A shop that deep-draws bowls needs a floor-mounted six-axis industrial robot arm with its own gripper, to carry bowls between a machine and a conveyor. An operator does this now, reaching into the machine all shift. The arm should take out a finished bowl and bring the next one on the same visit. It must also accept other tools later.

The bowls are 276 mm across and 100 mm deep, with a flat bottom 104 mm across, and weigh up to 0.5 kg each. They stand bottom up on the conveyor. The air carries oil mist and the floor is washed. The arm runs two shifts. If its control fails, the arm must be caught before it tears its cables or strikes itself.

The plinth has four M16 anchors on a 290 mm square and two 12 mm pins 320 mm apart. The control cabinet is supplied separately, with 220 V three-phase servo drives and 24 V. Compressed air is at 6 bar.

| Target or limit | Value |
|---|---|
| Payload at the tool face, gripper included | 10 kg, centre of mass up to 100 mm in front of the face |
| Reach, vertical axis to wrist | 1440 mm |
| Conveyor pick zone, bowl bottoms level with the mounting face | 600 to 1200 mm from the vertical axis |
| Swing about the vertical axis | at least 300° |
| Speed, three arm axes | 200°/s |
| Speed, three wrist axes | 370, 370 and 600°/s |
| Repeatability | ±0.1 mm |
| Mass with gripper | at most 200 kg |
| Sealing | IP54 |
| Tool face | ISO 9409-1-50-4-M6 |
| Volume | 400 a year |
| Cost of arm and gripper, without cabinet | at most €9,000 |

## Design

**Reach, and what it costs the shoulder**

I start with the link lengths. The shoulder axis J2 stands 170 mm out and 480 mm up, the upper arm is 580 mm, and the forearm runs 680 mm with its axis 120 mm above the elbow axis J3. Stretched out, that gives 170 + 580 + √(680² + 120²) = 1440 mm.

The conveyor sets the fold. With the gripper hanging straight down, the wrist centre is 340 mm above the bowl's bottom, and the bowl hangs 226 mm to one side. With the crossbar across the arm, a bowl at 600 mm puts the wrist 410 mm from J2, and J3 must fold to about −64°. At 1200 mm it stands near +6°. I allow −70°, because the forearm meets the shoulder a few degrees beyond −78°, and a full hit on the stop uses up almost 8°.

The worst holding load is the arm stretched out level. With my estimates of the link masses and the load 224 mm from the J5 axis, J2 carries (27.5×0.29 + 17.5×0.60 + 10.5×1.03 + 3×1.27 + 10×1.49)×9.81 ≈ 470 N m. A 6 N m motor through 121:1 at 80% gives 580. Every kilogram at the middle of the forearm takes about 9 N m of that margin, so the castings beyond the upper arm are aluminium. I use no balancer, since the drive holds the arm without one.

**One-sided arm, hollow joints**

The upper arm could sit in a fork. That needs a second bearing in line with the first at each end and a wider turret. The cycloidal reducers have their own pair of angular-contact bearings, so I hang the arm on one side and keep the forearm in the plane of the vertical axis.

The two wrist motors could sit behind the elbow and drive through nested shafts. That saves J2 about 12 N m (two motors of 1.2 kg moved from about 1.02 to 0.5 m), but it needs long concentric shafts and more bevel gears, which I expect to cost more than belts. I put both motors inside the forearm with a belt on each side. Their cables must then pass J4, so the J4 reducer is hollow and its motor lies beside the axis on a belt.

**Six drives**

| Axis | Motor | Ratio | Motor speed at full axis speed | Rated torque |
|---|---|---|---|---|
| J1 | 1.8 kW | 113.9 | 3800 rpm | 490 N m |
| J2 | 1.8 kW | 121 | 4030 rpm | 580 N m |
| J3 | 750 W | 126 | 4200 rpm | 240 N m |
| J4 | 400 W | 83.3 | 5140 rpm | 51 N m |
| J5 | 200 W | 91.7 | 5650 rpm | 31 N m |
| J6 | 200 W | 45.8 | 4580 rpm | 21 N m |

The motors allow 5000 rpm on J1 to J3 and 6000 on the rest. J3 holds about 160 N m. J5 holds about 23: the load's 10×9.81×0.224 = 22, plus the wrist itself. J1 carries no weight. Its 24 and 84-tooth gears put the motor beside the axis and leave a 44 mm bore for the cables.

The J4 bearing and the J5 reducer are the tight places. The 108 mm rings and the forearm's cheeks take no larger unit. At rest the J4 bearing sees about 118 N m of tilt, and 258 is allowed. The controller therefore keeps weight and acceleration across forearm and hand together under 2 g, which makes 236 N m there and 46 of J5's 70 N m peak. The price is time: stretched and loaded, full speed takes about 0.35 s on J1 alone and 1 s with all three arm axes together.

J6 is driven through the J5 axis by a shaft and a mitre pair. J5 turns that train too, and the controller corrects for it.

**Catching a runaway arm**

At 200°/s, stretched and loaded, the arm has about 69 kg m² about J1, so ½×69×3.49² = 420 J. A rigid stop would turn that into a far higher force on the castings and the reducers' bearings. I hang a soft S235 pin, 31.8 mm across, from the turret, and it bends against a rubber-covered block on the base. Its whole section yields at (31.8³/6)×235/70 = 18 kN, well above the 6.4 kN with which the motor can push on. A bent pin comes out with one set screw.

J2 and J3 have steel blocks with polyurethane buffers. J2's blocks also stand on 16 mm dowels, because I expect about 87 kN there. On a dowel sunk 20 mm that is 87,000/(16×20) = 270 MPa of bearing pressure, too much for cast aluminium. This is one reason why the turret and upper arm are ductile iron.

With J3's limit at −78°, a full hit could squeeze the lower buffer until forearm and shoulder touch. For −70° the block would have to move 8°, and the elbow has no metal there. So the block stays, and an 8° wedge milled on it carries the buffer. With 1.5° to the buffer and 10 mm of squeeze at a radius of 92 mm, or 6.2°, the forearm halts at −77.7°, where it is still clear. The push of 44 kN then passes 7 mm beside the block's middle, and the outer of its two M10 screws, 24 mm apart, gets 44×(1/2 + 7/24) = 35 kN. That is all it bears, if I leave out the friction under the block.

The wrist axes have software limits only.

**Castings for 400 arms**

Welded links would need stress relief and still all the machining. Die-casting tools for so many large shapes would be spread over only 400 arms a year. Sand casting suits the volume and allows closed, ribbed boxes. It asks for draft, cores with an opening to rest in, and 3 mm of stock on machined faces. The base is grey iron with 12 mm walls, since its weight loads no axis. The elbow, J4 flange, forearm and wrist body are A356 heat-treated to T6, with walls from about 5 mm in the elbow and 5.5 mm in the forearm.

The cycloidal reducers sit with 0.02 mm of play. On J2 and J3 the seat and the motor's pilot are finished in one holding, so that the input gear runs true. Motor plates, panels and belt discs are laser-cut sheet. Shafts and hubs are turned, and the seal lands are hardened and ground. The cable hood and hose ring are sintered PA12, which needs no tool. Motors, reducers, belts, bearings, seals and connectors are bought.

**Two bowls and their hoses**

Two 80 mm cups stand 452 mm apart, which leaves 176 mm between bowls. At 0.6 bar under the air outside, the 74 mm inside the lip holds π/4×74²×0.06 = 258 N, against 10 N for a bowl at 2 g. Sideways, a friction coefficient of 0.1 on oily metal still gives 26 N. Each cup has its own ejector on the elbow, so one bowl can be released while the other is held.

A rotary union at the tool face would give J6 full freedom, but it adds length and cost at the most heavily loaded end. I use free hose loops of about 900 mm with rotary fittings at the cups. J6 then has ±360° only while the hand hangs under the forearm, and ±180° elsewhere. That still brings either bowl to any side.

Fourteen lines rise through J1. Nine go on to the elbow in a 28.5 mm conduit, and the wrist's four motor leads part at a socket plate there. Over J1 the leads twist 170° in 0.47 m, which is right at the 360° per metre that torsion cable bears.

**Putting it together and keeping it running**

The J1 reducer goes into the turret, and the turret onto the base. The J2 drive, upper arm and elbow follow. The forearm is built on the bench with its wrist, both belts and the J4 drive, and slides into the elbow as one unit. The wrist belts are reached under the side covers. The J4 belt can only be changed with the forearm off, a cost I accept for the short elbow. Two encoder batteries are changed one at a time, so the axes keep their count. Each axis has a zero mark.

**Check against the brief**

- Payload: met. At 100 mm from the face J5 carries 19 N m of load; I allow 22. This gripper may hold about 1.6 kg of work, and two bowls weigh 1 kg.
- Reach: met, 1440 mm.
- Pick zone: met at both ends, with J3 between −64° and +6°. At the near end J5 is then almost straight, so the crossbar is better turned inward there.
- Swing: met, 340°.
- Speeds: met by every motor, with the longer ramps given above. In some poses the controller must also run J1 to J3 slower, to stay under the 2 g. The brief names no such exception, so this stays open until the buyer has been asked.
- Repeatability: to be tested.
- Mass: not yet shown. The specified mass is 181 kg with gripper, which is my sum of the pieces. Some of the bought ones are estimates, so the first arm must be weighed; the limit is 200.
- IP54: to be tested. Joints have O-rings, lip seals, gaskets or liquid sealant.
- Runaway: missed on the wrist axes, which have no hard stops, so a failed control could overwind their hoses and leads. Before release each of these axes needs a hard stop that acts before a hose or lead tears or the gripper meets the forearm, which costs J6 its range beyond ±180° and J5 the ends of its own. The model lacks these wrist stops. It is missed on J3 too while the hand is turned in toward the shoulder: from the drawn pose, with J3 at 11°, the bowl meets J2's front stop block after 65° of folding, at −54°, before J3's own stop acts. The pick zone needs −64°, so no fixed stop can prevent this. Before release the cabinet needs a monitor of the axes, apart from the control, that cuts the drives and drops the brakes in time. Otherwise J1 to J3 are to be tested. J3's lower stop must be strengthened first, because its outer screw has no margin: its block needs a 16 mm dowel like J2's. That doesn't fit between screws 24 mm apart, so they must stand further apart, with a longer block and more metal under it in the elbow. None of this is in the model yet. After any hit at speed the reducers' play must be checked.
- Plinth: met, with four 18 mm holes on a 290 mm square and two 12 mm pin holes 320 mm apart.
- Tool face: met, with four M6 threads on a 50 mm circle, a 31.5 mm recess and a 6 mm pin hole.
- Voltage and air: met, with 220 V motors, 24 V brakes and valves, and ejectors fed at 6 bar.
- Volume: met by the choice of processes; sand patterns and laser-cut sheet suit 400 a year.
- Two shifts: life not shown. That of reducers, bearings and belts must be worked out from the shop's cycle.
- Cost: not costed. Sand castings, one motor type for J1 and J2, one for J5 and J6, and belts in the forearm serve it. All pieces must be priced at 400 a year and their sum held against the €9,000 before release.

Two more weak spots remain. With J5 folded back beyond about −65°, a hose can hook on the gripper, so such programs must be proved at teaching speed. That doesn't remove the hazard: this gripper needs a J5 limit short of there, or a guide for its hoses, and has neither yet. The J1 leads have no margin in twist and need a life test. If they fail it, J1 must work within ±150°, which still meets the brief and twists them by about 320° per metre.

design.py (build123d, millimetres) builds the pieces and their assembly, and ends with product, the parts list, where each made piece names the folder of its shop programs. Its other words: bodies: what moves as one, the first standing still; joins: how the copies of a body hold; joints: a tree, each at 0 in the pose drawn; couples: gears, screws, belts and cables; cables: drawn only; order: each copy with the way it comes from, and how far; show: about six seconds of the product at work; stands: false if it is held, hung or bolted down; mounted: what a wall, door or bench holds; yearly: how many are made in a year; spec: the ratings, loads, sizes and flows of such a product; drives: what moves each axis; tools: tool points with their payload; unit: two parts of one bought reducer or screw. Part 1 of 5:

FILE: design.py
"""Six-axis handling robot, 10 kg at 1440 mm, with a twin suction gripper."""
import math
from dataclasses import dataclass
from functools import cache

from build123d import *


# ---------------------------------------------------------------- axes and pose
J2_X, J2_Z = 170, 480  # shoulder axis from the middle of the mounting face
UPPER, OFFSET, FORE, HAND = 580, 120, 680, 95  # J2 to J3, J3 to J4, on to the wrist centre, on to the flange
LEAN, DROOP, TWIST = 19, 8, 74  # upper arm from upright, forearm below level, crossbar from the arm's plane
RANGES = {"J1": (-170, 170), "J2": (-85, 150), "J3": (-70, 170), "J4": (-195, 195), "J5": (-135, 135), "J6": (-360, 360)}
# With this gripper the controller frees all of J6 while the hand hangs under the forearm (J4 within 45, J5 from 45 to 110); in other poses its soft limits are -180 and 180, for the hoses' sake.
POSE = {"J1": 0, "J2": LEAN, "J3": LEAN - DROOP, "J4": 0, "J5": 90 - DROOP, "J6": TWIST}

AT_BASE = Location()
AT_UPPER = Pos(J2_X, 0, J2_Z) * Rot(0, LEAN, 0)  # z along the upper arm
AT_ELBOW = AT_UPPER * Pos(0, 0, UPPER) * Rot(0, DROOP - LEAN, 0) * Pos(0, 0, OFFSET)  # x along J4; the forearm's frame too
AT_WRIST = AT_ELBOW * Pos(FORE, 0, 0) * Rot(0, -DROOP, 0)  # at the wrist centre, the flange toward -z
AT_TOOL = AT_WRIST * Pos(0, 0, -HAND) * Rot(0, 0, TWIST)  # on the flange's face, x along the crossbar

STOCK, DRAFT = 3, 1.5  # of all sand castings; elbow housing, J4 flange, forearm and wrist body go out for heat treatment to T6 before they are milled
PLAY, WIDE_PLAY = 0.03, 0.12  # on the diameter of a pilot, and of a wide one that centres no gear
SPIGOT_PLAY = 0.02  # of a cycloidal reducer in its seat; with PLAY on the motor's pilot, the input gear runs 0.025 off centre at most
LEAD_IN, RING_LEAD_IN, SEAL_SLOPE = 0.5, 3, math.tan(math.radians(20))  # a plain chamfer; the length of the cone that an O-ring passes; the slope of a cone that any seal passes
EDGE_BREAK = 0.3  # on the cut edges of base, turret, upper arm, elbow housing, forearm covers and crossbar; it is not drawn


# ---------------------------------------------------------------- outlines and bodies
def polar(r, angle, x=0, y=0):
    return x + r * math.cos(math.radians(angle)), y + r * math.sin(math.radians(angle))


def ring(d, count, start=0):
    """Spots on a bolt circle."""
    return [polar(d / 2, start + 360 * k / count) for k in range(count)]


def four(a, b, x=0, y=0):
    """The corners of a by b."""
    return [(x + a / 2, y - b / 2), (x + a / 2, y + b / 2), (x - a / 2, y + b / 2), (x - a / 2, y - b / 2)]


def disc(d, x=0, y=0):
    return [(x, y, d / 2)]


def oblong(x0, x1, y0, y1, r):
    return [(*p, r) for p in four(x1 - x0 - 2 * r, y1 - y0 - 2 * r, (x0 + x1) / 2, (y0 + y1) / 2)]


def square(size, r, x=0, y=0):
    return oblong(x - size / 2, x + size / 2, y - size / 2, y + size / 2, r)


def inset(circles, by):
    return [(x, y, r - by) for x, y, r in circles]


def spans(circles):
    """The straight runs of a band that is laid anticlockwise round circles (x, y, r); a negative r is a hollow arc."""
    runs = []
    for (x0, y0, r0), (x1, y1, r1) in zip(circles, circles[1:] + circles[:1]):
        out = math.degrees(math.atan2(y1 - y0, x1 - x0) - math.acos((r0 - r1) / math.hypot(x1 - x0, y1 - y0)))
        runs.append((polar(r0, out, x0, y0), polar(r1, out, x1, y1), out))
    return runs


def wrap(circles):
    """The sketch inside that band."""
    if len(circles) == 1:
        x, y, r = circles[0]
        return Face(Wire.make_circle(r, Plane((x, y, 0))))
    runs, edges = spans(circles), []
    for (x, y, r), (_, arrive, a), (leave, onward, b) in zip(circles, runs[-1:] + runs, runs):
        turn = (b - a) % 360 if r > 0 else -((a - b) % 360)
        edges += [Edge.make_three_point_arc(arrive, polar(r, a + turn / 2, x, y), leave), Edge.make_line(leave, onward)]
    return Face(Wire(edges))


def prism(plane, circles, low, high):
    return Solid.extrude(plane.offset(low) * wrap(circles), plane.z_dir * (high - low))


def drafted(plane, circles, low, high, edge=0, draft=DRAFT):
    """A body that is widest on its plane and leans in toward low and high; edge rounds the ends that lie off the plane."""
    levels = sorted({low, 0, high})
    body = Solid.make_loft([(plane.offset(z) * wrap(inset(circles, abs(z) * math.tan(math.radians(draft))))).outer_wire() for z in levels], ruled=True)
    edges = edge if isinstance(edge, tuple) else (edge, edge)
    for z, r in zip((low, high), edges):
        if z and r:
            body = body.fillet(r, [e for e in body.edges() if abs(plane.to_local_coords(e @ 0.5).Z - z) < 1e-4])
    return body


def flowing(plane, sections):
    """A smooth body through outlines: (height, circles)."""
    return Solid.make_loft([(plane.offset(z) * wrap(circles)).outer_wire() for z, circles in sections])


def section(points, plane=Plane.XZ):
    """The sketch inside corners (r, z)."""
    return plane * Face(Wire.make_polygon(points))


def spun(plane, points):
    """The body of revolution of corners (r, z) about the plane's z."""
    return plane * Solid.revolve(section(points), 360, Axis.Z)


def top(z, x=0, y=0):
    return Plane((x, y, z), (1, 0, 0), (0, 0, 1))


def under(z, x=0, y=0):
    return Plane((x, y, z), (1, 0, 0), (0, 0, -1))


def right(y, x=0, z=0):
    """A face that looks toward -y, the robot's right; its spots are (x, z)."""
    return Plane((x, y, z), (1, 0, 0), (0, -1, 0))


def left(y, x=0, z=0):
    """A face that looks toward +y; its spots are (x, -z)."""
    return Plane((x, y, z), (1, 0, 0), (0, 1, 0))


def front(x, y=0, z=0):
    """A face that looks toward +x; its spots are (y, z)."""
    return Plane((x, y, z), (0, 1, 0), (1, 0, 0))


def back(x, y=0, z=0):
    """A face that looks toward -x; its spots are (y, -z)."""
    return Plane((x, y, z), (0, 1, 0), (-1, 0, 0))


def flipped(spots):
    """The same spots as the opposite face has them."""
    return [(x, -y) for x, y in spots]


# ---------------------------------------------------------------- machined features; each face's z points out of the metal
PITCH = {3: 0.5, 4: 0.7, 5: 0.8, 6: 1, 8: 1.25, 10: 1.5, 12: 1.75, 16: 2}
TAP_DRILL = {3: 2.5, 4: 3.3, 5: 4.2, 6: 5, 8: 6.8, 10: 8.5, 12: 10.2}
CLEARANCE = {3: 3.4, 4: 4.5, 5: 5.5, 6: 6.6, 8: 9, 10: 11, 12: 13.5}
COUNTERBORE = {3: 6.5, 4: 8, 5: 10, 6: 11, 8: 15, 10: 18, 12: 20}
POINT = 0.3  # height of a drill's point, in diameters


@dataclass(frozen=True)
class Flat:
    """A milled face: all that stands over it goes, or what lies inside area."""
    what: str
    face: Plane
    area: list = None
    above: float = 14

    def cutters(self):
        return [prism(self.face, self.area or square(2000, 10), 0, self.above)]


class Slot(Flat):
    """A blind slot whose flanks fit a dowel; its face is the floor."""


@dataclass(frozen=True)
class Seat:
    """A round seat with a lead-in, opened from a cored hole; without fit, a plain recess or a spot face. ringed: an O-ring on the spigot slides into it."""
    what: str
    face: Plane
    d: float
    depth: float
    cored: float = 0
    fit: bool = True
    above: float = 0
    through: bool = False
    ringed: bool = False

    def cutters(self):
        r, (long, wide) = self.d / 2, (RING_LEAD_IN, RING_LEAD_IN * SEAL_SLOPE) if self.ringed else (LEAD_IN, LEAD_IN)
        mouth = [(r, -long), (r + wide, 0)] if self.fit else [(r, self.above)]
        return [spun(self.face, [(0, -self.depth), (r, -self.depth), *mouth, (0, self.above)])]


@dataclass(frozen=True)
class Holes:
    """Like holes. tap and thread: size and depth of a thread; sink: (diameter, depth) of a counterbore; cone: diameter of a countersink; above: how far the metal stands over the face."""
    what: str
    face: Plane
    spots: list
    d: float
    depth: float
    tap: float = 0
    pitch: float = 0
    thread: float = 0
    sink: tuple = (0, 0)
    cone: float = 0
    ream: bool = False
    above: float = 0

    @property
    def drill(self):
        return self.d - (0.2 if self.d <= 13 else 0.5) * self.ream

    @property
    def tip(self):
        return self.depth + self.ream + POINT * self.drill

    def cutters(self):
        r, (wide, deep) = self.d / 2, self.sink
        wall = [(0, -self.tip), (self.drill / 2, POINT * self.drill - self.tip)] if self.d else [(0, -deep)]
        if self.ream:
            wall += [(self.drill / 2, -self.depth), (r, -self.depth)]
        if self.tap:
            wall += [(r, -self.thread), (self.tap / 2, -self.thread)]
        if wide:
            wall += [(wall[-1][0], -deep)] * bool(self.d) + [(wide / 2, -deep)]
        if self.cone:
            wall += [(r, r - self.cone / 2)] + [(self.cone / 2, 0)] * bool(self.above)
        wall += [(self.cone / 2 or wall[-1][0], self.above)]
        hole = spun(Plane.XY, [*wall, (0, self.above)])
        return [place * hole for place in self.places()]

    def places(self, lift=0):
        return [self.face.location * Pos(x, y, lift) for x, y in self.spots]

    def seats(self):
        """Where the screws' heads bear."""
        return self.places(-self.sink[1])

    def threads(self):
        return [{"male": False, "d": self.tap, "pitch": self.pitch, "from": list(a.position), "to": list(b.position)} for a, b in zip(self.places(), self.places(-self.thread))]


def tapped(what, face, spots, m, thread, pitch=None, **more):
    drill, pitch = (m - pitch, pitch) if pitch else (TAP_DRILL[m], PITCH[m])
    return Holes(what, face, spots, drill, thread + 3 * pitch, m, pitch, thread, **more)


def clear(what, face, spots, m, wall, sunk=None, **more):
    """Through holes for screws of size m; sunk is the depth of their counterbore, 0 for a spot face."""
    return Holes(what, face, spots, CLEARANCE[m], wall + 0.5, sink=(0, 0) if sunk is None else (COUNTERBORE[m], sunk), **more)


def countersunk(what, face, spots, m, wall):
    return Holes(what, face, spots, CLEARANCE[m], wall + 0.5, cone=2.24 * m)


# Zero marks: with an axis at 0, a pin of 8 passes the hole in each of its two links (J1 to J3), or a gauge 5 thick lies in both notches (J4 to J6)
ZERO_PIN = 8


def zero_hole(face, spot, depth):
    return Holes("zero mark", face, [spot], ZERO_PIN, depth, ream=True, above=1)


def zero_notch(floor, a, b, deep=3):
    return Flat("zero mark", floor, [(*a, 2.5), (*b, 2.5)], deep)


def machine(*features):
    """Takes the features out of the part that is being built."""
    for feature in features:
        add(feature.cutters(), mode=Mode.SUBTRACT)


@dataclass(frozen=True)
class Turned:
    """A round piece along z: (diameter, length) of each step outside and inside, from z = start up; a cone has its upper diameter too. Its square outer corners are chamfered."""
    outside: list
    inside: list = ()
    start: float = 0

    @property
    def end(self):
        return self.start + sum(step[1] for step in self.outside)

    def corners(self):
        def stairs(steps):
            z, points = self.start, []
            for d, length, *upper in steps:
                points += [(d / 2, z), ((upper or [d])[0] / 2, z := z + length)]
            return list(dict.fromkeys(points))

        plain, points = stairs(self.outside) + stairs(self.inside or [(0, self.end - self.start)])[::-1], []
        for a, p, b in zip(plain[-1:] + plain, plain, plain[1:] + plain[:1]):
            a, p, b = Vector(a), Vector(p), Vector(b)
            size = min(LEAD_IN, 0.3 * (p - a).length, 0.3 * (b - p).length)
            if p.X > 0 and (p - a).cross(b - p).Z > 0 and abs((p - a).dot(b - p)) < 1e-6:
                points += [p + (a - p).normalized() * size, p + (b - p).normalized() * size]
            else:
                points.append(p)
        return [(round(p.X, 4), round(p.Y, 4)) for p in points]

    def sketch(self):
        return section(self.corners())


def turned(profile, *features):
    with BuildPart() as piece:
        revolve(profile.sketch(), Axis.Z)
        machine(*features)
    return piece.part


def blend(part, body, r=3):
    """Adds a body to the casting that is being built, with a fillet where they meet."""
    add(body)
    fillet(part.edges(Select.NEW), r)


def casting(outside, room, features):
    with BuildPart() as piece:
        add(outside)
        add(room, mode=Mode.SUBTRACT)
        machine(*features)
    return piece.part


# ================================================================ bought drives
@dataclass(frozen=True)
class Plug:
    """A round plug with a screw collar; it seats on z = 0. No two kinds have the same thread and key. An angled one leads its cable off toward +y."""
    rating: str
    thread: float
    thread_l: float
    collar: float
    length: float
    key_r: float
    grams: float
    outlet: float = 0

    @property
    def tail(self):
        """Where the cable leaves it, along z."""
        return Pos(0, self.outlet, self.length) * Rot(-90, 0, 0) if self.outlet else Pos(0, 0, self.length)


M23_POWER = Plug("angled power plug M23, 630 V 30 A, 6 poles", 23, 12, 28, 38, 9, 130, 34)
M17_POWER = Plug("power plug M17, 630 V 20 A, 6 poles", 17, 8, 21, 55, 6, 55)
M12_POWER = Plug("power plug M12, M-coded, 630 V 8 A, 6 poles", 12, 6, 16, 55, 4.5, 25)
M12_SIGNAL = Plug("signal plug M12, A-coded, 30 V 2 A, 8 poles", 12, 6, 15, 45, 2.5, 18)


@dataclass(frozen=True)
class Servo:
    """An AC servo motor. Its flange lies on z = 0, its shaft points to -z, and its sockets to -x; those of the plugs in angled turn toward the flange, so that the plug lies along the motor."""
    rating: str
    frame: float
    pilot: float
    pilot_h: float
    pcd: float
    screw: int
    flange: float
    length: float
    shaft: float
    shaft_l: float
    key: float
    grams: float
    power: Plug
    angled: tuple = ()
    cap: float = 22

    @property
    def spots(self):
        return ring(self.pcd, 4, 45)

    @property
    def brake_z(self):
        return round(0.58 * self.length)

    @property
    def encoder_z(self):
        return self.length - self.cap

    @property
    def socket_z(self):
        return self.encoder_z + self.cap / 2

    @property
    def sockets(self):
        """Power with brake, and encoder: each plug, and the face that it seats on."""
        def seat(plug, y):
            if plug in self.angled:
                return under(self.socket_z - plug.thread / 2 - 2, -(self.frame + plug.collar + 1) / 2, y)
            return back(-self.frame / 4, y, self.socket_z)

        return [(plug, seat(plug, way * (plug.collar / 2 + 1))) for way, plug in ((1, self.power), (-1, M12_SIGNAL))]

    @property
    def end_thread(self):
        return tapped("shaft end", under(-self.shaft_l), [(0, 0)], self.key, 2.5 * self.key)

    def body_outline(self):
        reach = (self.pcd - COUNTERBORE[self.screw]) / math.sqrt(2) - self.frame / 2 - 1.2
        side = self.frame / 2 - 2
        return [(x, y, 2) for x, y in ((side, -reach), (side, reach), (reach, side), (-reach, side), (-side, reach), (-side, -reach), (-reach, -side), (reach, -side))]


LARGE = Servo("1.8 kW 6 Nm, 3000 rpm rated and 5000 at most", 110, 95, 5, 130, 8, 12, 182, 19, 55, 6, 7200, M23_POWER, (M12_SIGNAL,), 32)  # J1 and J2
MIDDLE = Servo("750 W 2.39 Nm, 3000 rpm rated and 5000 at most", 80, 70, 3, 90, 6, 8, 135, 19, 35, 6, 3200, M17_POWER, (M17_POWER, M12_SIGNAL))  # J3
SMALL = Servo("400 W 1.27 Nm, 3000 rpm rated and 6000 at most", 60, 50, 3, 70, 4, 7, 119, 14, 30, 5, 1600, M17_POWER, (M17_POWER, M12_SIGNAL))  # J4
LIGHT = Servo("200 W 0.64 Nm, 3000 rpm rated and 6000 at most", 60, 50, 3, 70, 4, 7, 98, 14, 30, 5, 1200, M12_POWER)  # J5 and J6
COLLAR = 6  # a pulley or pinion stops on a collar this far from the motor's flange
KEY_OUT = 0.4  # a parallel key stands this share of its width out of its shaft


def keyed(d, key, low, high):
    """Adds a parallel key on the +x side of a shaft."""
    add(prism(front(d / 2), [(0, high - key / 2, key / 2 - 0.01), (0, low + key / 2, key / 2 - 0.01)], -0.6 * key, KEY_OUT * key))


def keyway(d, key, low, high):
    """Cuts the keyway, DIN 6885, on the +x side of a bore."""
    with Locations((0, 0, low)):
        Box(keyway_top(d, key), key, high - low, align=(Align.MIN, Align.CENTER, Align.MIN), mode=Mode.SUBTRACT)


def keyway_top(d, key):
    return d / 2 + KEY_OUT * key + 0.3


@cache
def make_motor_stator(m):
    journal, room = m.shaft / 2 + 3.05, 0.27 * m.frame + 0.5
    with BuildPart() as stator:
        extrude(wrap(square(m.frame, m.frame / 10)), m.flange)
        extrude(wrap(m.body_outline()), m.brake_z)
        revolve(Turned([(m.pilot - PLAY, m.pilot_h + 1)], start=-m.pilot_h).sketch(), Axis.Z)
        revolve(section([(0, -9), (journal, -9), (journal, m.flange), (room, m.flange), (room, m.brake_z - 8), (journal, m.brake_z - 8), (journal, m.brake_z), (0, m.brake_z)]), Axis.Z, mode=Mode.SUBTRACT)
        machine(motor_holes(m))
    return stator.part


def motor_holes(m):
    return clear("flange screws", top(m.flange), m.spots, m.screw, m.flange)


@cache
def make_motor_rotor(m):
    journal, drum, brake = m.shaft + 6, 0.54 * m.frame, m.brake_z + 4
    steps = [(m.shaft - 0.01, m.shaft_l - COLLAR), (journal, COLLAR + m.flange + 0.1), (drum, m.brake_z - 8.2 - m.flange), (journal, 12.1), (0.6 * m.frame, 4), (12, m.encoder_z - brake), (20, 1.5)]
    with BuildPart() as rotor:
        revolve(Turned(steps, start=-m.shaft_l).sketch(), Axis.Z)
        keyed(m.shaft, m.key, 2 - m.shaft_l, -COLLAR - 2)
        machine(m.end_thread)
    return rotor.part


@cache
def make_motor_brake(m):
    with BuildPart() as brake:
        extrude(top(m.brake_z) * wrap(m.body_outline()), m.encoder_z - m.brake_z)
        revolve(section([(0, m.brake_z), (0.3 * m.frame + 1, m.brake_z), (0.3 * m.frame + 1, m.brake_z + 8.2), (6.2, m.brake_z + 8.2), (6.2, m.encoder_z), (0, m.encoder_z)]), Axis.Z, mode=Mode.SUBTRACT)
    return brake.part


def socket_nose(plug, face):
    """Adds the threaded nose that a plug goes on, with the slot for its key."""
    add(prism(face, disc(plug.thread), -2, plug.thread_l))
    add(prism(face, square(2, 0.5, 0, plug.key_r), 2, plug.thread_l), mode=Mode.SUBTRACT)


@cache
def make_motor_encoder(m):
    with BuildPart() as encoder:
        add(drafted(top(m.encoder_z), oblong(-m.frame / 4, m.frame / 3, -0.38 * m.frame, 0.38 * m.frame, 2), 0, m.cap, 1, 0))
        add(prism(top(m.encoder_z), disc(22), 0, 8), mode=Mode.SUBTRACT)
        for plug, face in m.sockets:
            if plug in m.angled:
                (x, y, _), half = face.origin, plug.thread / 2
                add(prism(back(-m.frame / 4, y, m.socket_z), disc(plug.thread - 1), -1, -m.frame / 4 - x))
                add(drafted(top(face.origin.Z, x, y), disc(plug.thread + 2), 0, 2 * half + 3, half / 2, 0))
            socket_nose(plug, face)
    return encoder.part


@cache
def make_plug(plug):
    r, collar, body = plug.thread / 2, plug.collar / 2, plug.collar / 2 - (2.5 if plug.outlet else 0.5)
    grip, end = plug.thread_l + (3 if plug.outlet else 8), plug.length + body * bool(plug.outlet)
    tail = [(body, end - 1), (body - 1, end)] if plug.outlet else [(body, end - 12), (body - 2.5, end)]  # a straight one ends in its bend relief
    with BuildPart() as shell:
        revolve(section([(r, 0), (collar, 0), (collar, grip), (body, grip + 1), *tail, (0, end), (0, plug.thread_l), (r, plug.thread_l)]), Axis.Z)
        add(prism(Plane.XY, square(1.6, 0.4, 0, plug.key_r), 3, plug.thread_l))
        if plug.outlet:
            extrude(left(0, 0, plug.length) * wrap(disc(2 * body - 5)), plug.outlet)
    return shell.part


PANEL_SOCKET = 8, 2  # its stud and its flange


@cache
def make_panel_socket(plug):
    stud, flange = PANEL_SOCKET
    with BuildPart() as socket:
        revolve(Turned([(plug.thread, stud), (plug.collar, flange)], start=-stud).sketch(), Axis.Z)
        socket_nose(plug, top(flange))
    return socket.part


@dataclass(frozen=True)
class Cycloid:
    """A two-stage cycloidal reducer. Its case flange lies on z = 0, its output looks toward +z."""
    rating: str
    ratio: float
    flange: float
    flange_t: float
    spigot: float
    spigot_l: float
    case_screws: tuple  # circle, count, size
    output: float
    output_z: float
    output_screws: tuple
    bore: float
    grams: float

    @property
    def case_spots(self):
        return ring(self.case_screws[0], self.case_screws[1], 180 / self.case_screws[1])

    @property
    def output_spots(self):
        return ring(self.output_screws[0], self.output_screws[1], 180 / self.output_screws[1])

    @property
    def case_holes(self):
        return clear("case screws", top(self.flange_t), self.case_spots, self.case_screws[2], self.flange_t)

    @property
    def output_holes(self):
        return tapped("output screws", top(self.output_z), self.output_spots, self.output_screws[2], 2.2 * self.output_screws[2])

    @property
    def rear(self):
        return -self.spigot_l - 6

    @property
    def bearings(self):
        """Where the two main bearings stand."""
        return 4 - self.spigot_l, self.flange_t - 6

    @property
    def rings(self):
        """Bores of the O-rings round the spigot and in the output face; both lie between the grease and the screws."""
        return self.spigot - 2 * GROOVE_D, self.output_screws[0] - 3 * self.output_screws[2] - 2


J1_GEAR = Cycloid("size 50C, hollow, 490 Nm", 32.54, 222, 20, 184, 20, (204, 12, 8), 150, 46, (116, 9, 10), 68, 14600)
J2_GEAR = Cycloid("size 60N, 600 Nm", 121, 184, 16, 148, 32, (168, 16, 8), 132, 31, (100, 9, 10), 36, 8900)
J3_GEAR = Cycloid("size 25N, 245 Nm", 126, 133, 16, 113, 25, (123, 16, 5), 94, 31, (68, 8, 8), 36, 3800)
CORD, GROOVE_W, GROOVE_D, SPIGOT_RING_Z = 2, 2.8, 1.5, -7  # O-ring and its groove: squeezed 25%
PILOT_CORD, RECESS_W, RECESS_D = 1.5, 2.1, 1.15  # O-ring round a pilot and its recess: squeezed 23%
MAIN_BEARING = 9, 10  # height and width of its section


def ring_recess(face, pilot):
    """Room for the O-ring that a flange squeezes at the root of its pilot; it leads the pilot in too."""
    return Seat("O-ring recess", face, pilot + 2 * RECESS_W, RECESS_D, pilot - 2 * STOCK, False)


def ring_groove(face, bore):
    add(spun(face, [(bore / 2 - 0.4, 0), (bore / 2 - 0.4, -GROOVE_D), (bore / 2 + GROOVE_W - 0.4, -GROOVE_D), (bore / 2 + GROOVE_W - 0.4, 0)]), mode=Mode.SUBTRACT)


@cache
def make_cycloid_case(g):
    (low, high), wide = g.bearings, MAIN_BEARING[1]
    inside = [(g.output + 0.4, 4), (g.output + 4, wide), (g.output - 4, high - low - wide), (g.output + 4, wide), (g.output + 0.4, 4)]
    with BuildPart() as case:
        revolve(Turned([(g.spigot - SPIGOT_PLAY, g.spigot_l), (g.flange, g.flange_t), (g.spigot, 8)], inside, -g.spigot_l).sketch(), Axis.Z)
        revolve(section(four(2 * GROOVE_D, GROOVE_W, g.spigot / 2, SPIGOT_RING_Z)), Axis.Z, mode=Mode.SUBTRACT)
        machine(g.case_holes)
    return case.part


@cache
def make_cycloid_bearing(g):
    return turned(Turned([(g.output + 4, MAIN_BEARING[1])], [(g.output + 4.1 - 2 * MAIN_BEARING[0], MAIN_BEARING[1])]))


@cache
def make_cycloid_carrier(g):
    low, high = g.bearings[0] - 0.05, g.bearings[1] + MAIN_BEARING[1] + 0.05
    pilot = g.output - (WIDE_PLAY if g.output > 100 else PLAY)
    outside = [(pilot, low - g.rear), (g.output + 4 - 2 * MAIN_BEARING[0], high - low), (pilot, g.output_z - high)]
    hollow = [(g.bore, -g.rear), (g.bore + 8, 8), (g.bore, g.output_z - 8)]
    solid = [(g.bore, g.output_z - g.rear - 2), (g.rings[1] - 3, 2)]  # the recess gathers the grease for the ports in the upper arm
    with BuildPart() as carrier:
        revolve(Turned(outside, hollow if g is J1_GEAR else solid, g.rear).sketch(), Axis.Z)
        ring_groove(top(g.output_z), g.rings[1])
        machine(g.output_holes)
        if g is J1_GEAR:  # grease passes the three crank bores, and goes on into the hollow
            with PolarLocations(0, 3):
                add(prism(top(g.rear), disc(10, g.bore / 2 + 14), 0, 15 - g.rear) + prism(front(0), disc(5, 0, 11), 0, g.bore / 2 + 14), mode=Mode.SUBTRACT)
    return carrier.part


def input_gear(g, m):
    """It stands on the collar of the motor's shaft, and a screw in the shaft's end draws it tight; z = 0 is the motor's flange."""
    return Turned([(g.bore - 3, m.shaft_l - COLLAR + 10)], [(m.shaft, m.shaft_l - COLLAR + 1), (CLEARANCE[m.key], 9)], COLLAR)


@cache
def make_cycloid_input(g, m):
    with BuildPart() as gear:
        revolve(input_gear(g, m).sketch(), Axis.Z)
        keyway(m.shaft, m.key, COLLAR, m.shaft_l + 1)
    return gear.part


SLEEVE_BORE, SLEEVE_Z, WHEEL_BORE = 54, -50, 58
SLEEVE_HOLES = tapped("centre gear screws", under(SLEEVE_Z), ring(73, 6), 5, 9.5)


@cache
def make_j1_input():
    g = J1_GEAR
    steps = [(WHEEL_BORE - PLAY, 4), (84, g.rear - 0.5 - SLEEVE_Z), (g.bore - 0.1, 0.6 - g.rear), (g.bore + 7.5, 7.8)]
    return turned(Turned(steps, [(SLEEVE_BORE, 11.9 - SLEEVE_Z)], SLEEVE_Z - 4), SLEEVE_HOLES)


# Strain-wave reducers: circular spline, flexspline, wave generator and crossed-roller bearing. Each is seated on z = 0.
# J4's is the largest that the rings of 108 take, and J5's the largest that the cheek takes; the controller's limits for them stand with the drives.
J4_RATIO, J5_RATIO, J6_RATIO = 50, 100, 50
J4_CASE_D, J4_RING_D, J4_LENGTH, J4_PILOT, J4_SHAFT_D, J4_SHAFT_L, J4_SHOULDER = 85, 108, 56, 70, 38, 56, 31.5
J4_CASE_HOLES = tapped("case screws", under(0), ring(74, 12, 15), 4, 10)
J4_RING_HOLES = clear("output screws", under(28), ring(98, 12, 15), 4, 28, 4)


def make_j4_circular_spline():
    return turned(Turned([(J4_CASE_D - PLAY, 27.5), (74, 16.5)], [(42.2, 3), (65, 41)]), J4_CASE_HOLES)


def make_j4_flexspline():
    with BuildPart() as flexspline:
        revolve(Turned([(64.6, 40.5), (80, 4.5)], [(62, 45)], 4).sketch(), Axis.Z)
        revolve(Turned([(J4_RING_D, 28), (J4_PILOT - PLAY, 3)], [(80, 4), (88, 12), (76, 1), (62, 3), (42.2, 6), (29, 5)], 28).sketch(), Axis.Z)
        machine(J4_RING_HOLES)
    return flexspline.part


def make_j4_output_bearing():
    return turned(Turned([(88, 12)], [(74.1, 12)], 32))


def make_j4_wave_generator():
    steps = [(J4_SHAFT_D - PLAY, J4_SHAFT_L - J4_SHOULDER), (42, J4_SHOULDER + 3.2), (61.8, 12), (42, 38.6)]
    with BuildPart() as generator:
        revolve(Turned(steps, [(29, J4_SHAFT_L + 53.8)], -J4_SHAFT_L).sketch(), Axis.Z)
        add(prism(front(J4_SHAFT_D / 2 - 1), oblong(-9, 9, -J4_SHAFT_L + 2, -J4_SHAFT_L + 10, 1), 0, 2), mode=Mode.SUBTRACT)
    return generator.part


# J5 is a full-length unit of size 17, 79 across and 38 long, whose input shaft runs in two sealed ball bearings of its own
CHEEK_BORE, CHEEK_FLANGE, CHEEK_FLANGE_T = 63, 79, 7
CHEEK_SPOTS, J5_OUTPUT_SPOTS = ring(71, 8, 22.5), ring(29, 8, 22.5)
J5_OUTPUT_Z, J5_OUTPUT_D, J5_PILOT, J5_BACK = -22, 44, 16, 16
INPUT_BEARING, J5_BEARING_Z = (17, 26, 5), (-9, 8)
CHEEK_HOLES = clear("cheek screws", top(CHEEK_FLANGE_T), CHEEK_SPOTS, 4, CHEEK_FLANGE_T)
J5_OUTPUT_HOLES = tapped("output screws", under(J5_OUTPUT_Z), J5_OUTPUT_SPOTS, 4, 9)


def make_j5_circular_spline():
    inside = [(J5_OUTPUT_D + 0.4, 1.5), (55, 7), (J5_OUTPUT_D + 0.4, 16), (INPUT_BEARING[1], 5.5), (INPUT_BEARING[0] + 0.1, 3)]
    return turned(Turned([(CHEEK_BORE - PLAY, 17), (CHEEK_FLANGE, CHEEK_FLANGE_T), (54, J5_BACK - CHEEK_FLANGE_T)], inside, -17), CHEEK_HOLES)


def make_j5_flexspline():
    inside = [(0, 15), (INPUT_BEARING[0] + 3, 1), INPUT_BEARING[1:], (42, 11)]
    return turned(Turned([(J5_PILOT - PLAY, 3), (J5_OUTPUT_D, 6.4), (41, 7.2), (J5_OUTPUT_D, 15.4)], inside, J5_OUTPUT_Z - 3), J5_OUTPUT_HOLES)


def make_j5_output_bearing():
    return turned(Turned([(55, 6.9)], [(41.1, 6.9)], -15.45))


@cache
def make_input_bearing():
    bore, outside, width = INPUT_BEARING
    return turned(Turned([(outside, width)], [(bore + 0.05, width)]))


def make_j5_wave_generator():
    m, journal = LIGHT, INPUT_BEARING[0]
    steps = [(journal, 5.05), (journal + 3, 2.95), (41.8, 8), (journal + 3, 0.95), (journal, 9.05), (m.shaft - 0.01, m.shaft_l - WRIST_PULLEY_Z)]
    with BuildPart() as generator:
        revolve(Turned(steps, start=J5_BEARING_Z[0]).sketch(), Axis.Z)
        keyed(m.shaft, m.key, WRIST_PULLEY_Z + 1.5, WRIST_PULLEY_Z + 1.5 + KEY_L)
        machine(J5_SHAFT_END)
    return generator.part


WRIST_PULLEY_Z, KEY_L = J5_BACK + 1, 10
J5_SHAFT_END = tapped("shaft end", top(LIGHT.shaft_l), [(0, 0)], 5, 12.5)

# J6 is a unit of size 17 whose input shaft runs in two ball bearings in the hub of its case; they carry the mitre gear and locate it both ways
J6_SPIGOT, J6_OUTPUT_Z, J6_RECESS, MITRE_BORE, MITRE_BACK = 58, 29, 34, 10, 32
J6_HUB_D, J6_HUB_Z, J6_BEARING_Z = 34, -22.5, (-21, -7)
J6_CASE_SPOTS, J6_OUTPUT_SPOTS = four(64, 64), ring(21, 6)
J6_CASE_HOLES = clear("case screws", top(6), J6_CASE_SPOTS, 5, 6)
J6_OUTPUT_HOLES = tapped("output screws", top(J6_OUTPUT_Z - 5), J6_OUTPUT_SPOTS, 4, 8)
J6_DOWELS = Holes("reducer dowels", J6_OUTPUT_HOLES.face, ring(27, 3, 30)[:2], 4, 7, ream=True)  # they bear 260 Nm, and let the tool flange on one way only
WRIST_FACE = -56


def make_j6_circular_spline():
    (_, seat, wide), (low, high) = INPUT_BEARING, J6_BEARING_Z
    hub = [(seat - 2.5, low - J6_HUB_Z), (seat, wide), (seat - 2.5, high - low - wide), (seat, wide), (seat - 2.5, -1 - high - wide)]
    outside = [(J6_HUB_D, -10 - J6_HUB_Z), (J6_SPIGOT - PLAY, 11), (80, 15), (67, 12)]
    with BuildPart() as case:
        extrude(wrap(square(83, 10)) - wrap(disc(50)), 6)
        revolve(Turned(outside, [*hub, (44.4, 17), (57, 9), (44.4, 3)], J6_HUB_Z).sketch(), Axis.Z)
        machine(J6_CASE_HOLES)
    return case.part


def make_j6_flexspline():
    return turned(Turned([(44, 16), (41, 9), (44, 4)], [(42, 10), (0, 14), (J6_RECESS, 5)]), J6_OUTPUT_HOLES, J6_DOWELS)


def make_j6_output_bearing():
    return turned(Turned([(57, 8.9)], [(41.1, 8.9)], 16.05))


def shaft_flat(z0, z1):
    """The flat for a mitre gear's set screw."""
    return Flat("flat for the set screw", front(MITRE_BORE / 2 - 0.7), oblong(-12, 12, z0, z1, 3.5), 3)


def make_j6_wave_generator():
    collar, (journal, _, wide), (low, high) = WRIST_FACE + MITRE_BACK, INPUT_BEARING, J6_BEARING_Z
    steps = [(MITRE_BORE - 0.01, 15), (journal, low + wide + 0.05 - collar), (journal + 3, high - low - wide - 0.1), (journal, -0.85 - high), (41.8, 10.7)]
    return turned(Turned(steps, start=collar - 15), shaft_flat(collar - 9, collar - 1))


# ================================================================ standard parts
HEADS = {3: (5.5, 2.5), 4: (7, 3), 5: (8.5, 4), 6: (10, 5), 8: (13, 6), 10: (16, 8), 12: (18, 10)}  # ISO 4762: head and key
WASHER_T = {5: 1, 6: 1.6}


@cache
def standard(name):
    """A screw, nut, washer, standoff or pin by its standard's name."""
    kind, size = name.split()
    d, length = ([float(v) for v in size.lstrip("M").split("x")] + [0])[:2]
    r, tip = d / 2, min(0.12 * d, 0.6)
    head, key = HEADS.get(d, (0, 0))
    shank = [(0, -length), (r - tip, -length), (r, tip - length)]
    pin = [(0, 0), (r - tip, 0), (r, tip), (r, length - tip), (r - tip, length), (0, length)]
    points, key, socket = {
        "ISO4762": (shank + [(r, 0), (head / 2, 0), (head / 2, 0.9 * d), (0.45 * head, d), (0, d)], key, 0.55 * d),
        "ISO7380": (shank + [(r, 0), (0.95 * d, 0), (0.95 * d, 0.08 * d), (0.86 * d, 0.22 * d), (0.38 * d, 0.55 * d), (0, 0.55 * d)], 0.6 * d, 0.35 * d),
        "ISO10642": (shank + [(r, -0.62 * d), (1.12 * d, 0), (0, 0)], 0.62 * d, 0.44 * d),
        "ISO4026": (shank + [(r, 0), (0, 0)], 0.5 * d, 0.39 * length),
        "ISO2338": (pin, 0, 0),
        "ISO8734": (pin, 0, 0),
        "ISO7089": ([(0.53 * d, 0), (d, 0), (d, WASHER_T.get(d)), (0.53 * d, WASHER_T.get(d))], 0, 0),
        "ISO4032": ([(r, 0), (0.8 * d, 0), (0.93 * d, 0.1 * d), (0.93 * d, 0.84 * d), (0.8 * d, 0.94 * d), (r, 0.94 * d)], 0, 0),
        "STANDOFF": ([(r, 0), (0.7 * d, 0), (0.7 * d, length), (r, length)], 0, 0),
    }[kind]
    with BuildPart() as part:
        revolve(section(points), Axis.Z)
        if key:
            with BuildSketch(top(max(z for _, z in points))):
                RegularPolygon(key / 2, 6, major_radius=False)
            extrude(amount=-min(socket, 0.55 * d), mode=Mode.SUBTRACT)
        if kind == "ISO4032":
            with BuildSketch():
                RegularPolygon(0.8 * d, 6, major_radius=False)
            extrude(amount=d, mode=Mode.INTERSECT)
    return part.part


@cache
def make_o_ring(bore, cord=CORD):
    with BuildPart() as o_ring:
        Torus((bore + cord) / 2, cord / 2)
    return o_ring.part


@cache
def make_bearing_ring(bore, outside, width, inner, balls=0):
    """With balls, their row stands so far out of the inner ring, as a rib that runs in the outer ring's groove"""
    split, gap = bore / 2 + 0.16 * (outside - bore), 0.05 * (not inner)
    rib = [(split + gap + out * balls, width * z + way * gap) for out, z, way in ((0, 0.3, -1), (1, 0.3, -1), (1, 0.7, 1), (0, 0.7, 1))] * bool(balls)
    seat = (bore if inner else outside) / 2
    with BuildPart() as bearing_ring:
        revolve(section([(seat, 0), (split + gap, 0), *rib, (split + gap, width), (seat, width)]), Axis.Z)
    return bearing_ring.part


EYEBOLT_L = 20.5


@cache
def make_eyebolt():
    """DIN 580, M12."""
    with BuildPart() as eyebolt:
        revolve(section([(0, -EYEBOLT_L), (5.4, -EYEBOLT_L), (6, 0.6 - EYEBOLT_L), (6, 0), (15, 0), (15, 6), (10, 10), (0, 10)]), Axis.Z)
        with Locations(right(0, 0, 26)):
            Torus(21, 6)
    return eyebolt.part


HOSE_D, VACUUM_D = 8, 6


@cache
def make_push_fitting():
    """Straight push-in fitting, M10 x 1, for a hose of 6."""
    with BuildPart() as fitting:
        with BuildSketch():
            RegularPolygon(7, 6, major_radius=False)
        extrude(amount=8)
        revolve(Turned([(10, 7), (13.5, 16), (9.5, 1.5), (13, 2)], start=-6).sketch(), Axis.Z)
        revolve(section([(0, -6), (2.5, -6), (2.5, 6), (VACUUM_D / 2 + 0.1, 6), (VACUUM_D / 2 + 0.1, 21), (0, 21)]), Axis.Z, mode=Mode.SUBTRACT)
    return fitting.part


ROTARY_FLATS, ROTARY_H, ROTARY_SEAT, ROTARY_FLOOR, ROTARY_BORE = 17, 14, 11, 4, 5


def make_rotary_fitting_body():
    """Rotary push-in fitting, M10 x 1, for a hose of 6. Its ball bearing and seal are not drawn"""
    with BuildPart() as body:
        with BuildSketch():
            RegularPolygon(ROTARY_FLATS / 2, 6, major_radius=False)
        extrude(amount=ROTARY_H)
        extrude(wrap(disc(10)), -6)
        with Locations(top(ROTARY_H)):
            CounterBoreHole(ROTARY_BORE / 2, ROTARY_SEAT / 2, ROTARY_H - ROTARY_FLOOR)
    return body.part


def make_rotary_fitting_socket():
    """It holds the hose, and turns in the body."""
    return turned(Turned([(ROTARY_SEAT - 0.06, 10.5), (13, 8), (9.5, 1.5), (13, 2)], [(ROTARY_BORE, 6), (VACUUM_D + 0.2, 16)], ROTARY_FLOOR))


# ================================================================ stops
# Stretched out, loaded and at full speed, J1 carries 420 J, J2 290 J and J3 73 J; peak torque and weight push on with 6.4, 15.6 and 8.5 kN, and add their work over the stroke.
# J1: the pin bends at 18 to 28 kN, and takes 620 J in 28 mm; that stresses the tongue to 230 MPa. A bent pin is changed, with one set screw.
# J2: a buffer takes 640 J in 22 mm, at 87 kN if the arm were rigid. A block's dowel shears at 150 kN, and its screws bear 160 kN of tipping pull where 55 are asked.
# J3: a buffer takes 160 J in 10 mm, at 44 kN; a block's two screws bear 70 kN. On the wedge the push passes 7 beside the block's middle, and the outer screw gets 35 kN. After a hit at speed the reducers' play is checked.
OVERRUN = 1.5  # from the end of a range to the buffer, degrees


@dataclass(frozen=True)
class Stop:
    """Three steel blocks: one on the upper arm at r and angle from its line, and two with buffers on the next link. A block's x points from the axis. wedge: the block at the lower limit stands so many degrees behind it, and carries its buffer on a slope; without it, all three are alike."""
    r: float
    angle: float
    limits: tuple
    length: float
    width: float
    screw: int
    buffer: float
    dowel: float = 0
    height: float = 25
    wedge: float = 0

    @property
    def holes(self):
        return clear("block screws", top(self.height), [(way * (self.length / 2 - self.screw - 1), 0) for way in (1, -1)], self.screw, self.height, self.screw + 2)

    @property
    def dowel_hole(self):
        return Holes("dowel", under(0), [(0, 0)], self.dowel, DOWEL_L - DOWEL_IN + 0.5, ream=True)

    @property
    def buffer_hole(self):
        return tapped("buffer screw", right(-self.width / 2, 0, 9), [(0, 0)], 5, 9.5)

    @property
    def moving(self):
        """The arm's block on the arm's inner face, from the axis."""
        return Rot(0, 0, self.angle - 90) * Pos(self.r, 0)

    @property
    def fixed(self):
        """The two others on the next link's face, from the axis."""
        low, high = self.limits
        return self.squared(low - self.wedge, high)

    @property
    def buffers(self):
        """Where their buffers stand, from the axis."""
        return [block * self.buffer_hole.face.location for block in self.squared(*self.limits)]

    @property
    def slope(self):
        """The wedge's face under the buffer, from its block."""
        reach = self.width + self.buffer
        return Plane(Pos(-self.r, -reach) * Rot(0, 0, -self.wedge) * Pos(self.r, reach) * self.buffer_hole.face.location)

    def squared(self, *limits):
        """Places square to the arm's block where that meets the buffers."""
        return [Rot(0, 0, 90 - self.angle - limit + way * OVERRUN) * Pos(self.r, way * (self.width + self.buffer)) * Rot(0, 0, 90 - 90 * way) for limit, way in zip(limits, (1, -1))]

    def threads(self, face, blocks, depth):
        return tapped("stop screws", face, [tuple((block * Pos(*spot)).position)[:2] for block in blocks for spot in self.holes.spots], self.screw, depth)

    def dowels(self, face, blocks, depth):
        return Holes("stop dowels", face, [tuple(block.position)[:2] for block in blocks], self.dowel, depth, ream=True)

    def seat(self, block):
        """The outline of the lug under a block."""
        return [(*tuple((block * Pos(*corner)).position)[:2], 8) for corner in four(self.length - 12, self.width - 12)]


J2_STOP, J3_STOP = Stop(127, -27, RANGES["J2"], 66, 45, 12, 40, 16), Stop(92, 166, RANGES["J3"], 46, 25, 10, 20, wedge=8)
BUFFER_FLOOR, DOWEL_L, DOWEL_IN = 4, 35, 20  # under the head of a buffer's screw; a block's dowel, which two blind holes shut in, and its depth in the casting


@cache
def make_stop_block(stop):
    with BuildPart() as block:
        Box(stop.length, stop.width, stop.height, align=(Align.CENTER, Align.CENTER, Align.MIN))
        machine(stop.holes, stop.buffer_hole, *[stop.dowel_hole] * bool(stop.dowel))
    return block.part


def make_wedge_block(stop):
    """It is 8 longer than the others, so that its slope carries the whole buffer."""
    with BuildPart() as block:
        with Locations((0, stop.width / 2)):
            Box(stop.length + 8, 2 * stop.width, stop.height, align=(Align.CENTER, Align.MAX, Align.MIN))
        machine(Flat("wedge", stop.slope, above=stop.width), stop.holes, tapped("buffer screw", stop.slope, [(0, 0)], 5, 9.5))
    return block.part


@cache
def make_block_buffer(stop):
    """It stands on the side of its block, round its screw."""
    with BuildPart() as buffer:
        extrude(wrap(oblong(-stop.length / 2, stop.length / 2, -9, stop.height - 9, 3)), stop.buffer)
        machine(Holes("screw", top(stop.buffer), [(0, 0)], CLEARANCE[5], stop.buffer, sink=(COUNTERBORE[5], stop.buffer - BUFFER_FLOOR)))
    return buffer.part


# J1 has a T-block behind the axis on the base, with a buffer round its tongue, and a pin of mild steel that hangs from the turret's front
J1_STOP_R, T_LENGTH, T_WIDTH, T_FOOT, TONGUE_W, TONGUE_H = 190, 40, 80, 22, 20, 22
T_HOLES = clear("block screws", top(T_FOOT), [(0, 27), (0, -27)], 12, T_FOOT, 12.5)
T_CUTS = [Flat("shoulder", top(T_FOOT), oblong(-60, 60, *sorted((way * TONGUE_W / 2, way * 90)), 5), TONGUE_H + 1) for way in (1, -1)] + [T_HOLES]
PIN_D, PIN_SOCKET, PIN_LEVER, PIN_OVERLAP, PIN_SCREW_Z = 32, 50, 70, 19, 38  # z = 0 is the mouth of its socket; the lever reaches from there to the tongue's top
STOP_PIN = Turned([(PIN_D - 0.2, PIN_OVERLAP + PIN_LEVER + PIN_SOCKET)], start=-PIN_LEVER - PIN_OVERLAP)
PIN_FLAT = Flat("flat for the set screw", front(PIN_D / 2 - 2, 0, PIN_SCREW_Z), oblong(-14, 14, -4.5, 4.5, 3.5), 3)


def make_j1_stop_pin():
    return turned(STOP_PIN, PIN_FLAT)


def make_t_block():
    with BuildPart() as block:
        Box(T_LENGTH, T_WIDTH, T_FOOT + TONGUE_H, align=(Align.CENTER, Align.CENTER, Align.MIN))
        machine(*T_CUTS)
    return block.part


# ================================================================ base
FOOT, FOOT_T, FOOT_HOLES, BASE_D, BASE_WALL = 340, 22, 290, 252, 12
DECK_Z = 162  # underside of the turret
CARRIER_Z = DECK_Z - J1_GEAR.output_z
BASE_TOP, BASE_CEILING, STOP_SEAT, J1_ZERO_R = CARRIER_Z + 4, 95, 116, 140
BOX_X, BOX_Y, BOX_TOP = -300, 100, 110  # machined back and side of the connector box
PANEL_FACE, HATCH_FACE = back(BOX_X, 0, 55), right(-BOX_Y, -236, 55)
PANEL_WINDOW, HATCH_WINDOW = oblong(-76, 76, -35, 35, 8), oblong(-44, 44, -31, 31, 8)
PANEL_SPOTS, HATCH_SPOTS = four(170, 80), four(102, 76)
J1_TUBE_FLANGE, J1_TUBE_SPOTS, J1_TUBE_DEPTH = 78, ring(65, 4, 45), 7
GASKET_T, GASKET_GAP = 1, 0.85  # flat gaskets as cut and as screwed down
HARNESS_Z, BOX_FLOOR, CLAMP_X = 50, 11, -216
CABLE_CLAMP = clear("cable clamp screw", under(0), [(CLAMP_X, 0)], 6, BOX_FLOOR + 1, 6.5)
BOTTOM_FACE, BOTTOM_D, BOTTOM_SPOTS = under(7), 262, ring(244, 8, 22.5)
J1_DRAIN_R, J1_DRAIN_Z = 30, 102  # the grease leaves under the reducer, beside the cable tube
J1_DRAIN = Holes("grease drain", front(BASE_D / 2 - 4, 0, J1_DRAIN_Z), [(0, 0)], TAP_DRILL[10], BASE_D / 2 - 4 - J1_DRAIN_R, 10, PITCH[10], 13, above=3)
# It is lifted by four slings from the eyebolts, folded to J2 -45 and J3 -70; the centre of mass then lies 30 from their middle
EYE_Z, EYE_SPOTS = FOOT_T + 3, four(190, 296)
EYE_SEATS = Holes("eyebolt seats", top(EYE_Z), EYE_SPOTS, 0, 0, sink=(36, 0), above=STOCK + 1)

BASE_CARRIER_HOLES = clear("J1 carrier screws", under(BASE_CEILING + 2), J1_GEAR.output_spots, 10, CARRIER_Z - BASE_CEILING - 2, 0, above=4)
RELIEF_D, RELIEF = 300, 5  # the foot bears on its rim
FIXTURE_HOLES = tapped("fixture holes, plugged afterwards", top(FOOT_T), [polar(141, a) for a in (15, 40, 75, 105, 255, 285, 320, 345)], 10, FOOT_T - RELIEF + 3)
FLOOR_BOLT_SPOTS, FLOOR_PIN_SPOTS = four(FOOT_HOLES, FOOT_HOLES), [(0, 160), (0, -160)]
HATCH_SEAT = Flat("battery panel seat", HATCH_FACE, oblong(-90, 62, -75, 75, 9))

BASE_CUTS = [
    Flat("mounting face", under(0)),
    Holes("floor bolts", under(0), FLOOR_BOLT_SPOTS, 18, FOOT_T + 1),
    Holes("locating pins", under(0), FLOOR_PIN_SPOTS, 12, FOOT_T + 2, ream=True),
    tapped("eyebolts", under(0), EYE_SPOTS, 12, EYE_Z + STOCK + 3.5),
    BASE_CARRIER_HOLES,
    CABLE_CLAMP,
    Seat("bottom cover seat", BOTTOM_FACE, BOTTOM_D + 4, 0, BASE_D - 2 * BASE_WALL, False, 3),
    tapped("bottom cover screws", BOTTOM_FACE, BOTTOM_SPOTS, 4, 8.5),
    Flat("stop seat", top(STOP_SEAT), oblong(-270, -110, -80, 80, 10), 6),
    Seat("reducer face", top(BASE_TOP), 186, 0, 44, False, STOCK + 1),
    Seat("carrier pilot", top(BASE_TOP), J1_GEAR.output, 4, 44),
    Seat("cable tube seat", top(CARRIER_Z), J1_TUBE_FLANGE, J1_TUBE_DEPTH, 44),
    tapped("cable tube screws", top(CARRIER_Z - J1_TUBE_DEPTH), J1_TUBE_SPOTS, 4, 7.5),
    Holes("floor bolt seats", top(FOOT_T - 2), FLOOR_BOLT_SPOTS, 0, 0, sink=(34, 0), above=3),
    Holes("grease drain", top(CARRIER_Z - J1_TUBE_DEPTH), [(J1_DRAIN_R, 0)], 5, 6),
    EYE_SEATS,
    tapped("stop screws", top(STOP_SEAT, -J1_STOP_R), T_HOLES.spots, 12, 18.5),
    zero_hole(top(STOP_SEAT), (-J1_ZERO_R, 0), 10),
    Flat("connector panel seat", PANEL_FACE),
    tapped("connector panel screws", PANEL_FACE, PANEL_SPOTS, 5, 10),
    HATCH_SEAT,
    tapped("battery panel screws", HATCH_FACE, HATCH_SPOTS, 4, 9),
]


@cache
def base_outside():
    floor = top(-STOCK)
    with BuildPart() as base:
        add(drafted(floor, disc(BASE_D), 0, 114 + STOCK, 10))
        blend(base, drafted(floor, oblong(BOX_X - 5.5, -60, -BOX_Y - 5.5, BOX_Y + 5.5, 12), 0, BOX_TOP + STOCK, 5), 5)
        blend(base, drafted(floor, square(FOOT, 30), 0, FOOT_T + STOCK, 4))
        blend(base, drafted(top(100), disc(180), 0, BASE_TOP + STOCK - 100), 4)
        for pad in (oblong(-J1_STOP_R - 24, -J1_STOP_R + 24, -44, 44, 6), disc(24, -J1_ZERO_R)):
            add(drafted(top(100), pad, 0, STOP_SEAT + STOCK - 100))
        for spot in EYE_SPOTS:
            add(drafted(top(FOOT_T - 4), disc(34, *spot), 0, EYE_Z + STOCK + 4 - FOOT_T))
    return base.part


@cache
def base_room():
    with BuildPart() as room:
        add(drafted(top(-STOCK - 1), disc(BASE_D - 2 * BASE_WALL), 0, BASE_CEILING + STOCK + 1, 10))
        add(drafted(top(-STOCK - 1), disc(RELIEF_D), 0, RELIEF + STOCK + 1, 3))
        add(drafted(top(55), oblong(BOX_X + 10, -50, 10 - BOX_Y, BOX_Y - 7, 10), -44, 44, 6))
        # the ceiling is whole under all carrier screws; a rib lies under the drain, a beam carries the stop, and two bosses the cover's rear screws
        add(drafted(top(BASE_CEILING), disc(150), 0, 10, draft=-10), mode=Mode.SUBTRACT)
        add(drafted(top(BASE_CEILING + 1), oblong(J1_DRAIN_R - 2, BASE_D / 2 - 6, -8, 8, 6), -5, 0, 3), mode=Mode.SUBTRACT)
        add(drafted(top(100), oblong(-J1_STOP_R - 24, -J1_STOP_R + 24, -120, 120, 6), -14, 0, 3), mode=Mode.SUBTRACT)
        for spot in BOTTOM_SPOTS[3:5]:
            add(drafted(top(RELIEF), disc(16, *spot), 0, 17, 3), mode=Mode.SUBTRACT)
        add(spun(top(BASE_CEILING), [(0, -5), (27, -5), (27, 0), (23.5, 1.5), (22, 5), (22, 35), (0, 35)]))
        add(prism(PANEL_FACE, PANEL_WINDOW, -20, 10))
        add(prism(HATCH_FACE, HATCH_WINDOW, -20, 10))
    return room.part


def make_base():
    return casting(base_outside(), base_room(), [FIXTURE_HOLES, *BASE_CUTS, J1_DRAIN])


# ================================================================ turret
DECK_D, PAD_Z, ZERO_LUG_Z = 250, 261, 182
GEAR_M, PINION_TEETH, WHEEL_TEETH = 2, 24, 84
J1_MOTOR_X, J1_MOTOR_Y = polar(GEAR_M * (PINION_TEETH + WHEEL_TEETH) / 2, 105)  # behind the shoulder
PAD = 64  # from the motor's axis to the edge of its pad
SHOULDER_D, CASE_Y, SHOULDER_Y, J2_WALL = 198, -72, 6, 52  # the housing, its reducer face, its motor face, and the depth of the wall between them
J1_CASE, J1_SEAT = under(DECK_Z), top(PAD_Z, J1_MOTOR_X, J1_MOTOR_Y)
J2_CASE, J2_SEAT = right(CASE_Y, J2_X, J2_Z), left(SHOULDER_Y, J2_X, J2_Z)
J1_STOP_Z, PIN_LUG, J2_ZERO = STOP_SEAT + T_FOOT + TONGUE_H + PIN_LEVER, 29, polar(108, 98)
J2_LUGS, RIB_R = ring(202, 4), 110
HOOD_SPOTS = [(30, 34), (-30, 34), (-36, -40), (36, -40)]
J1_SEAL, CENTRE_BEARING, CENTRE_BEARING_Z = (50, 65, 8), (60, 78, 10), 233  # 6812 carries the centre gear
J2_FILLER = Plane(Pos(J2_X, -24, J2_Z) * Rot(0, 25, 0) * Pos(0, 0, SHOULDER_D / 2 + 3))


def plug_hole(face, wall):
    return Holes("grease port", face, [(0, 0)], TAP_DRILL[8], wall, 8, PITCH[8], 11, above=STOCK + 1)


def reducer_seat(joint, face, g):
    return Seat(f"{joint} reducer seat", face, g.spigot, g.spigot_l + 2, g.spigot - 2 * STOCK, ringed=True)


def clip_hole(face):
    return tapped("conduit clip screw", face, [(0, 0)], 5, 11)


TURRET_THROUGH = Holes("J1 case screws, drilled through for the fixture and plugged", J1_CASE, [J1_GEAR.case_spots[k] for k in (2, 3, 5, 10)], TAP_DRILL[8], 84, 8, PITCH[8], 17)
PIN_SCREW = tapped("stop pin screw", front(J1_STOP_R + PIN_LUG, 0, J1_STOP_Z + PIN_SCREW_Z), [(0, 0)], 8, 16, above=1)
TURRET_CLIP = top(PAD_Z, 0, -82)
TURRET_PLUGS = [(top(PAD_Z, -58, -20), 36), (left(J1_MOTOR_Y + PAD - 1, J1_MOTOR_X, 200), 36), (J2_FILLER, 34), (front(J2_X + RIB_R - 4, -30, J2_Z), 38)]
DECK_PLUGS = tapped("deck plugs", top(240), flipped(TURRET_THROUGH.spots), 8, 11, above=3)
PLUG_MOUTHS = [  # countersunk where they open in the cast skin, which stands so far over the plug
    Holes("deck plug mouths", DECK_PLUGS.face.offset(2.2), DECK_PLUGS.spots, TAP_DRILL[8], 3, cone=11.4),
    *[Holes("grease port mouth", face.offset(skin), [(0, 0)], TAP_DRILL[8], 3, cone=10) for (face, _), skin in zip(TURRET_PLUGS[1:], (1.5, 3.6, 2.5))],
]
J1_REDUCER_SEAT = reducer_seat("J1", J1_CASE, J1_GEAR)
J2_BORES = [reducer_seat("J2", J2_CASE, J2_GEAR), Seat("J2 motor pilot", J2_CASE.offset(-J2_WALL), LARGE.pilot, SHOULDER_Y - CASE_Y - J2_WALL, LARGE.pilot - 2 * STOCK, above=1)]  # finished in one holding, so that the two run true
J2_REDUCER_FACE = Flat("J2 reducer face", J2_CASE, oblong(-190, 190, -215, 190, 10))
TURRET_CUTS = [
    Flat("J1 reducer face", J1_CASE),
    J1_REDUCER_SEAT,
    tapped("J1 case screws", J1_CASE, [spot for spot in J1_GEAR.case_spots if spot not in TURRET_THROUGH.spots], 8, 17),
    TURRET_THROUGH,
    Seat("centre bearing seat", under(CENTRE_BEARING_Z), CENTRE_BEARING[1], CENTRE_BEARING[2] + 2, 56),
    Holes("stop pin socket", under(J1_STOP_Z), [(J1_STOP_R, 0)], 0, 0, sink=(PIN_D, PIN_SOCKET), above=1),
    zero_hole(J1_CASE, (-J1_ZERO_R, 0), 22),
    J2_REDUCER_FACE,
    *J2_BORES,
    tapped("J2 case screws", J2_CASE, J2_GEAR.case_spots, 8, 16),
    J2_STOP.threads(J2_CASE, J2_STOP.fixed, 22),
    J2_STOP.dowels(J2_CASE, J2_STOP.fixed, DOWEL_IN),
    zero_hole(J2_CASE, J2_ZERO, SHOULDER_Y - CASE_Y + 4),
    Flat("J2 motor face", J2_SEAT, oblong(-190, 190, -190, 116, 10)),
    ring_recess(J2_SEAT, LARGE.pilot),
    tapped("J2 motor screws", J2_SEAT, LARGE.spots, 8, 15),
    tapped("J2 cover screws", J2_SEAT, J2_LUGS, 5, 13),
    Flat("J1 motor pad", top(PAD_Z), oblong(-150, 50, -130, 220, 9)),
    Seat("J1 motor pilot", J1_SEAT, LARGE.pilot, 8, LARGE.pilot - 2 * STOCK),
    ring_recess(J1_SEAT, LARGE.pilot),
    Seat("lip seal seat", top(PAD_Z), J1_SEAL[1], J1_SEAL[2], 56),
    tapped("J1 motor screws", J1_SEAT, LARGE.spots, 8, 15),
    tapped("cable hood screws", top(PAD_Z), HOOD_SPOTS, 4, 9.5),
    clip_hole(TURRET_CLIP),
]
TURRET_PORTS = PLUG_MOUTHS + [plug_hole(face, wall) for face, wall in TURRET_PLUGS] + [DECK_PLUGS, PIN_SCREW]
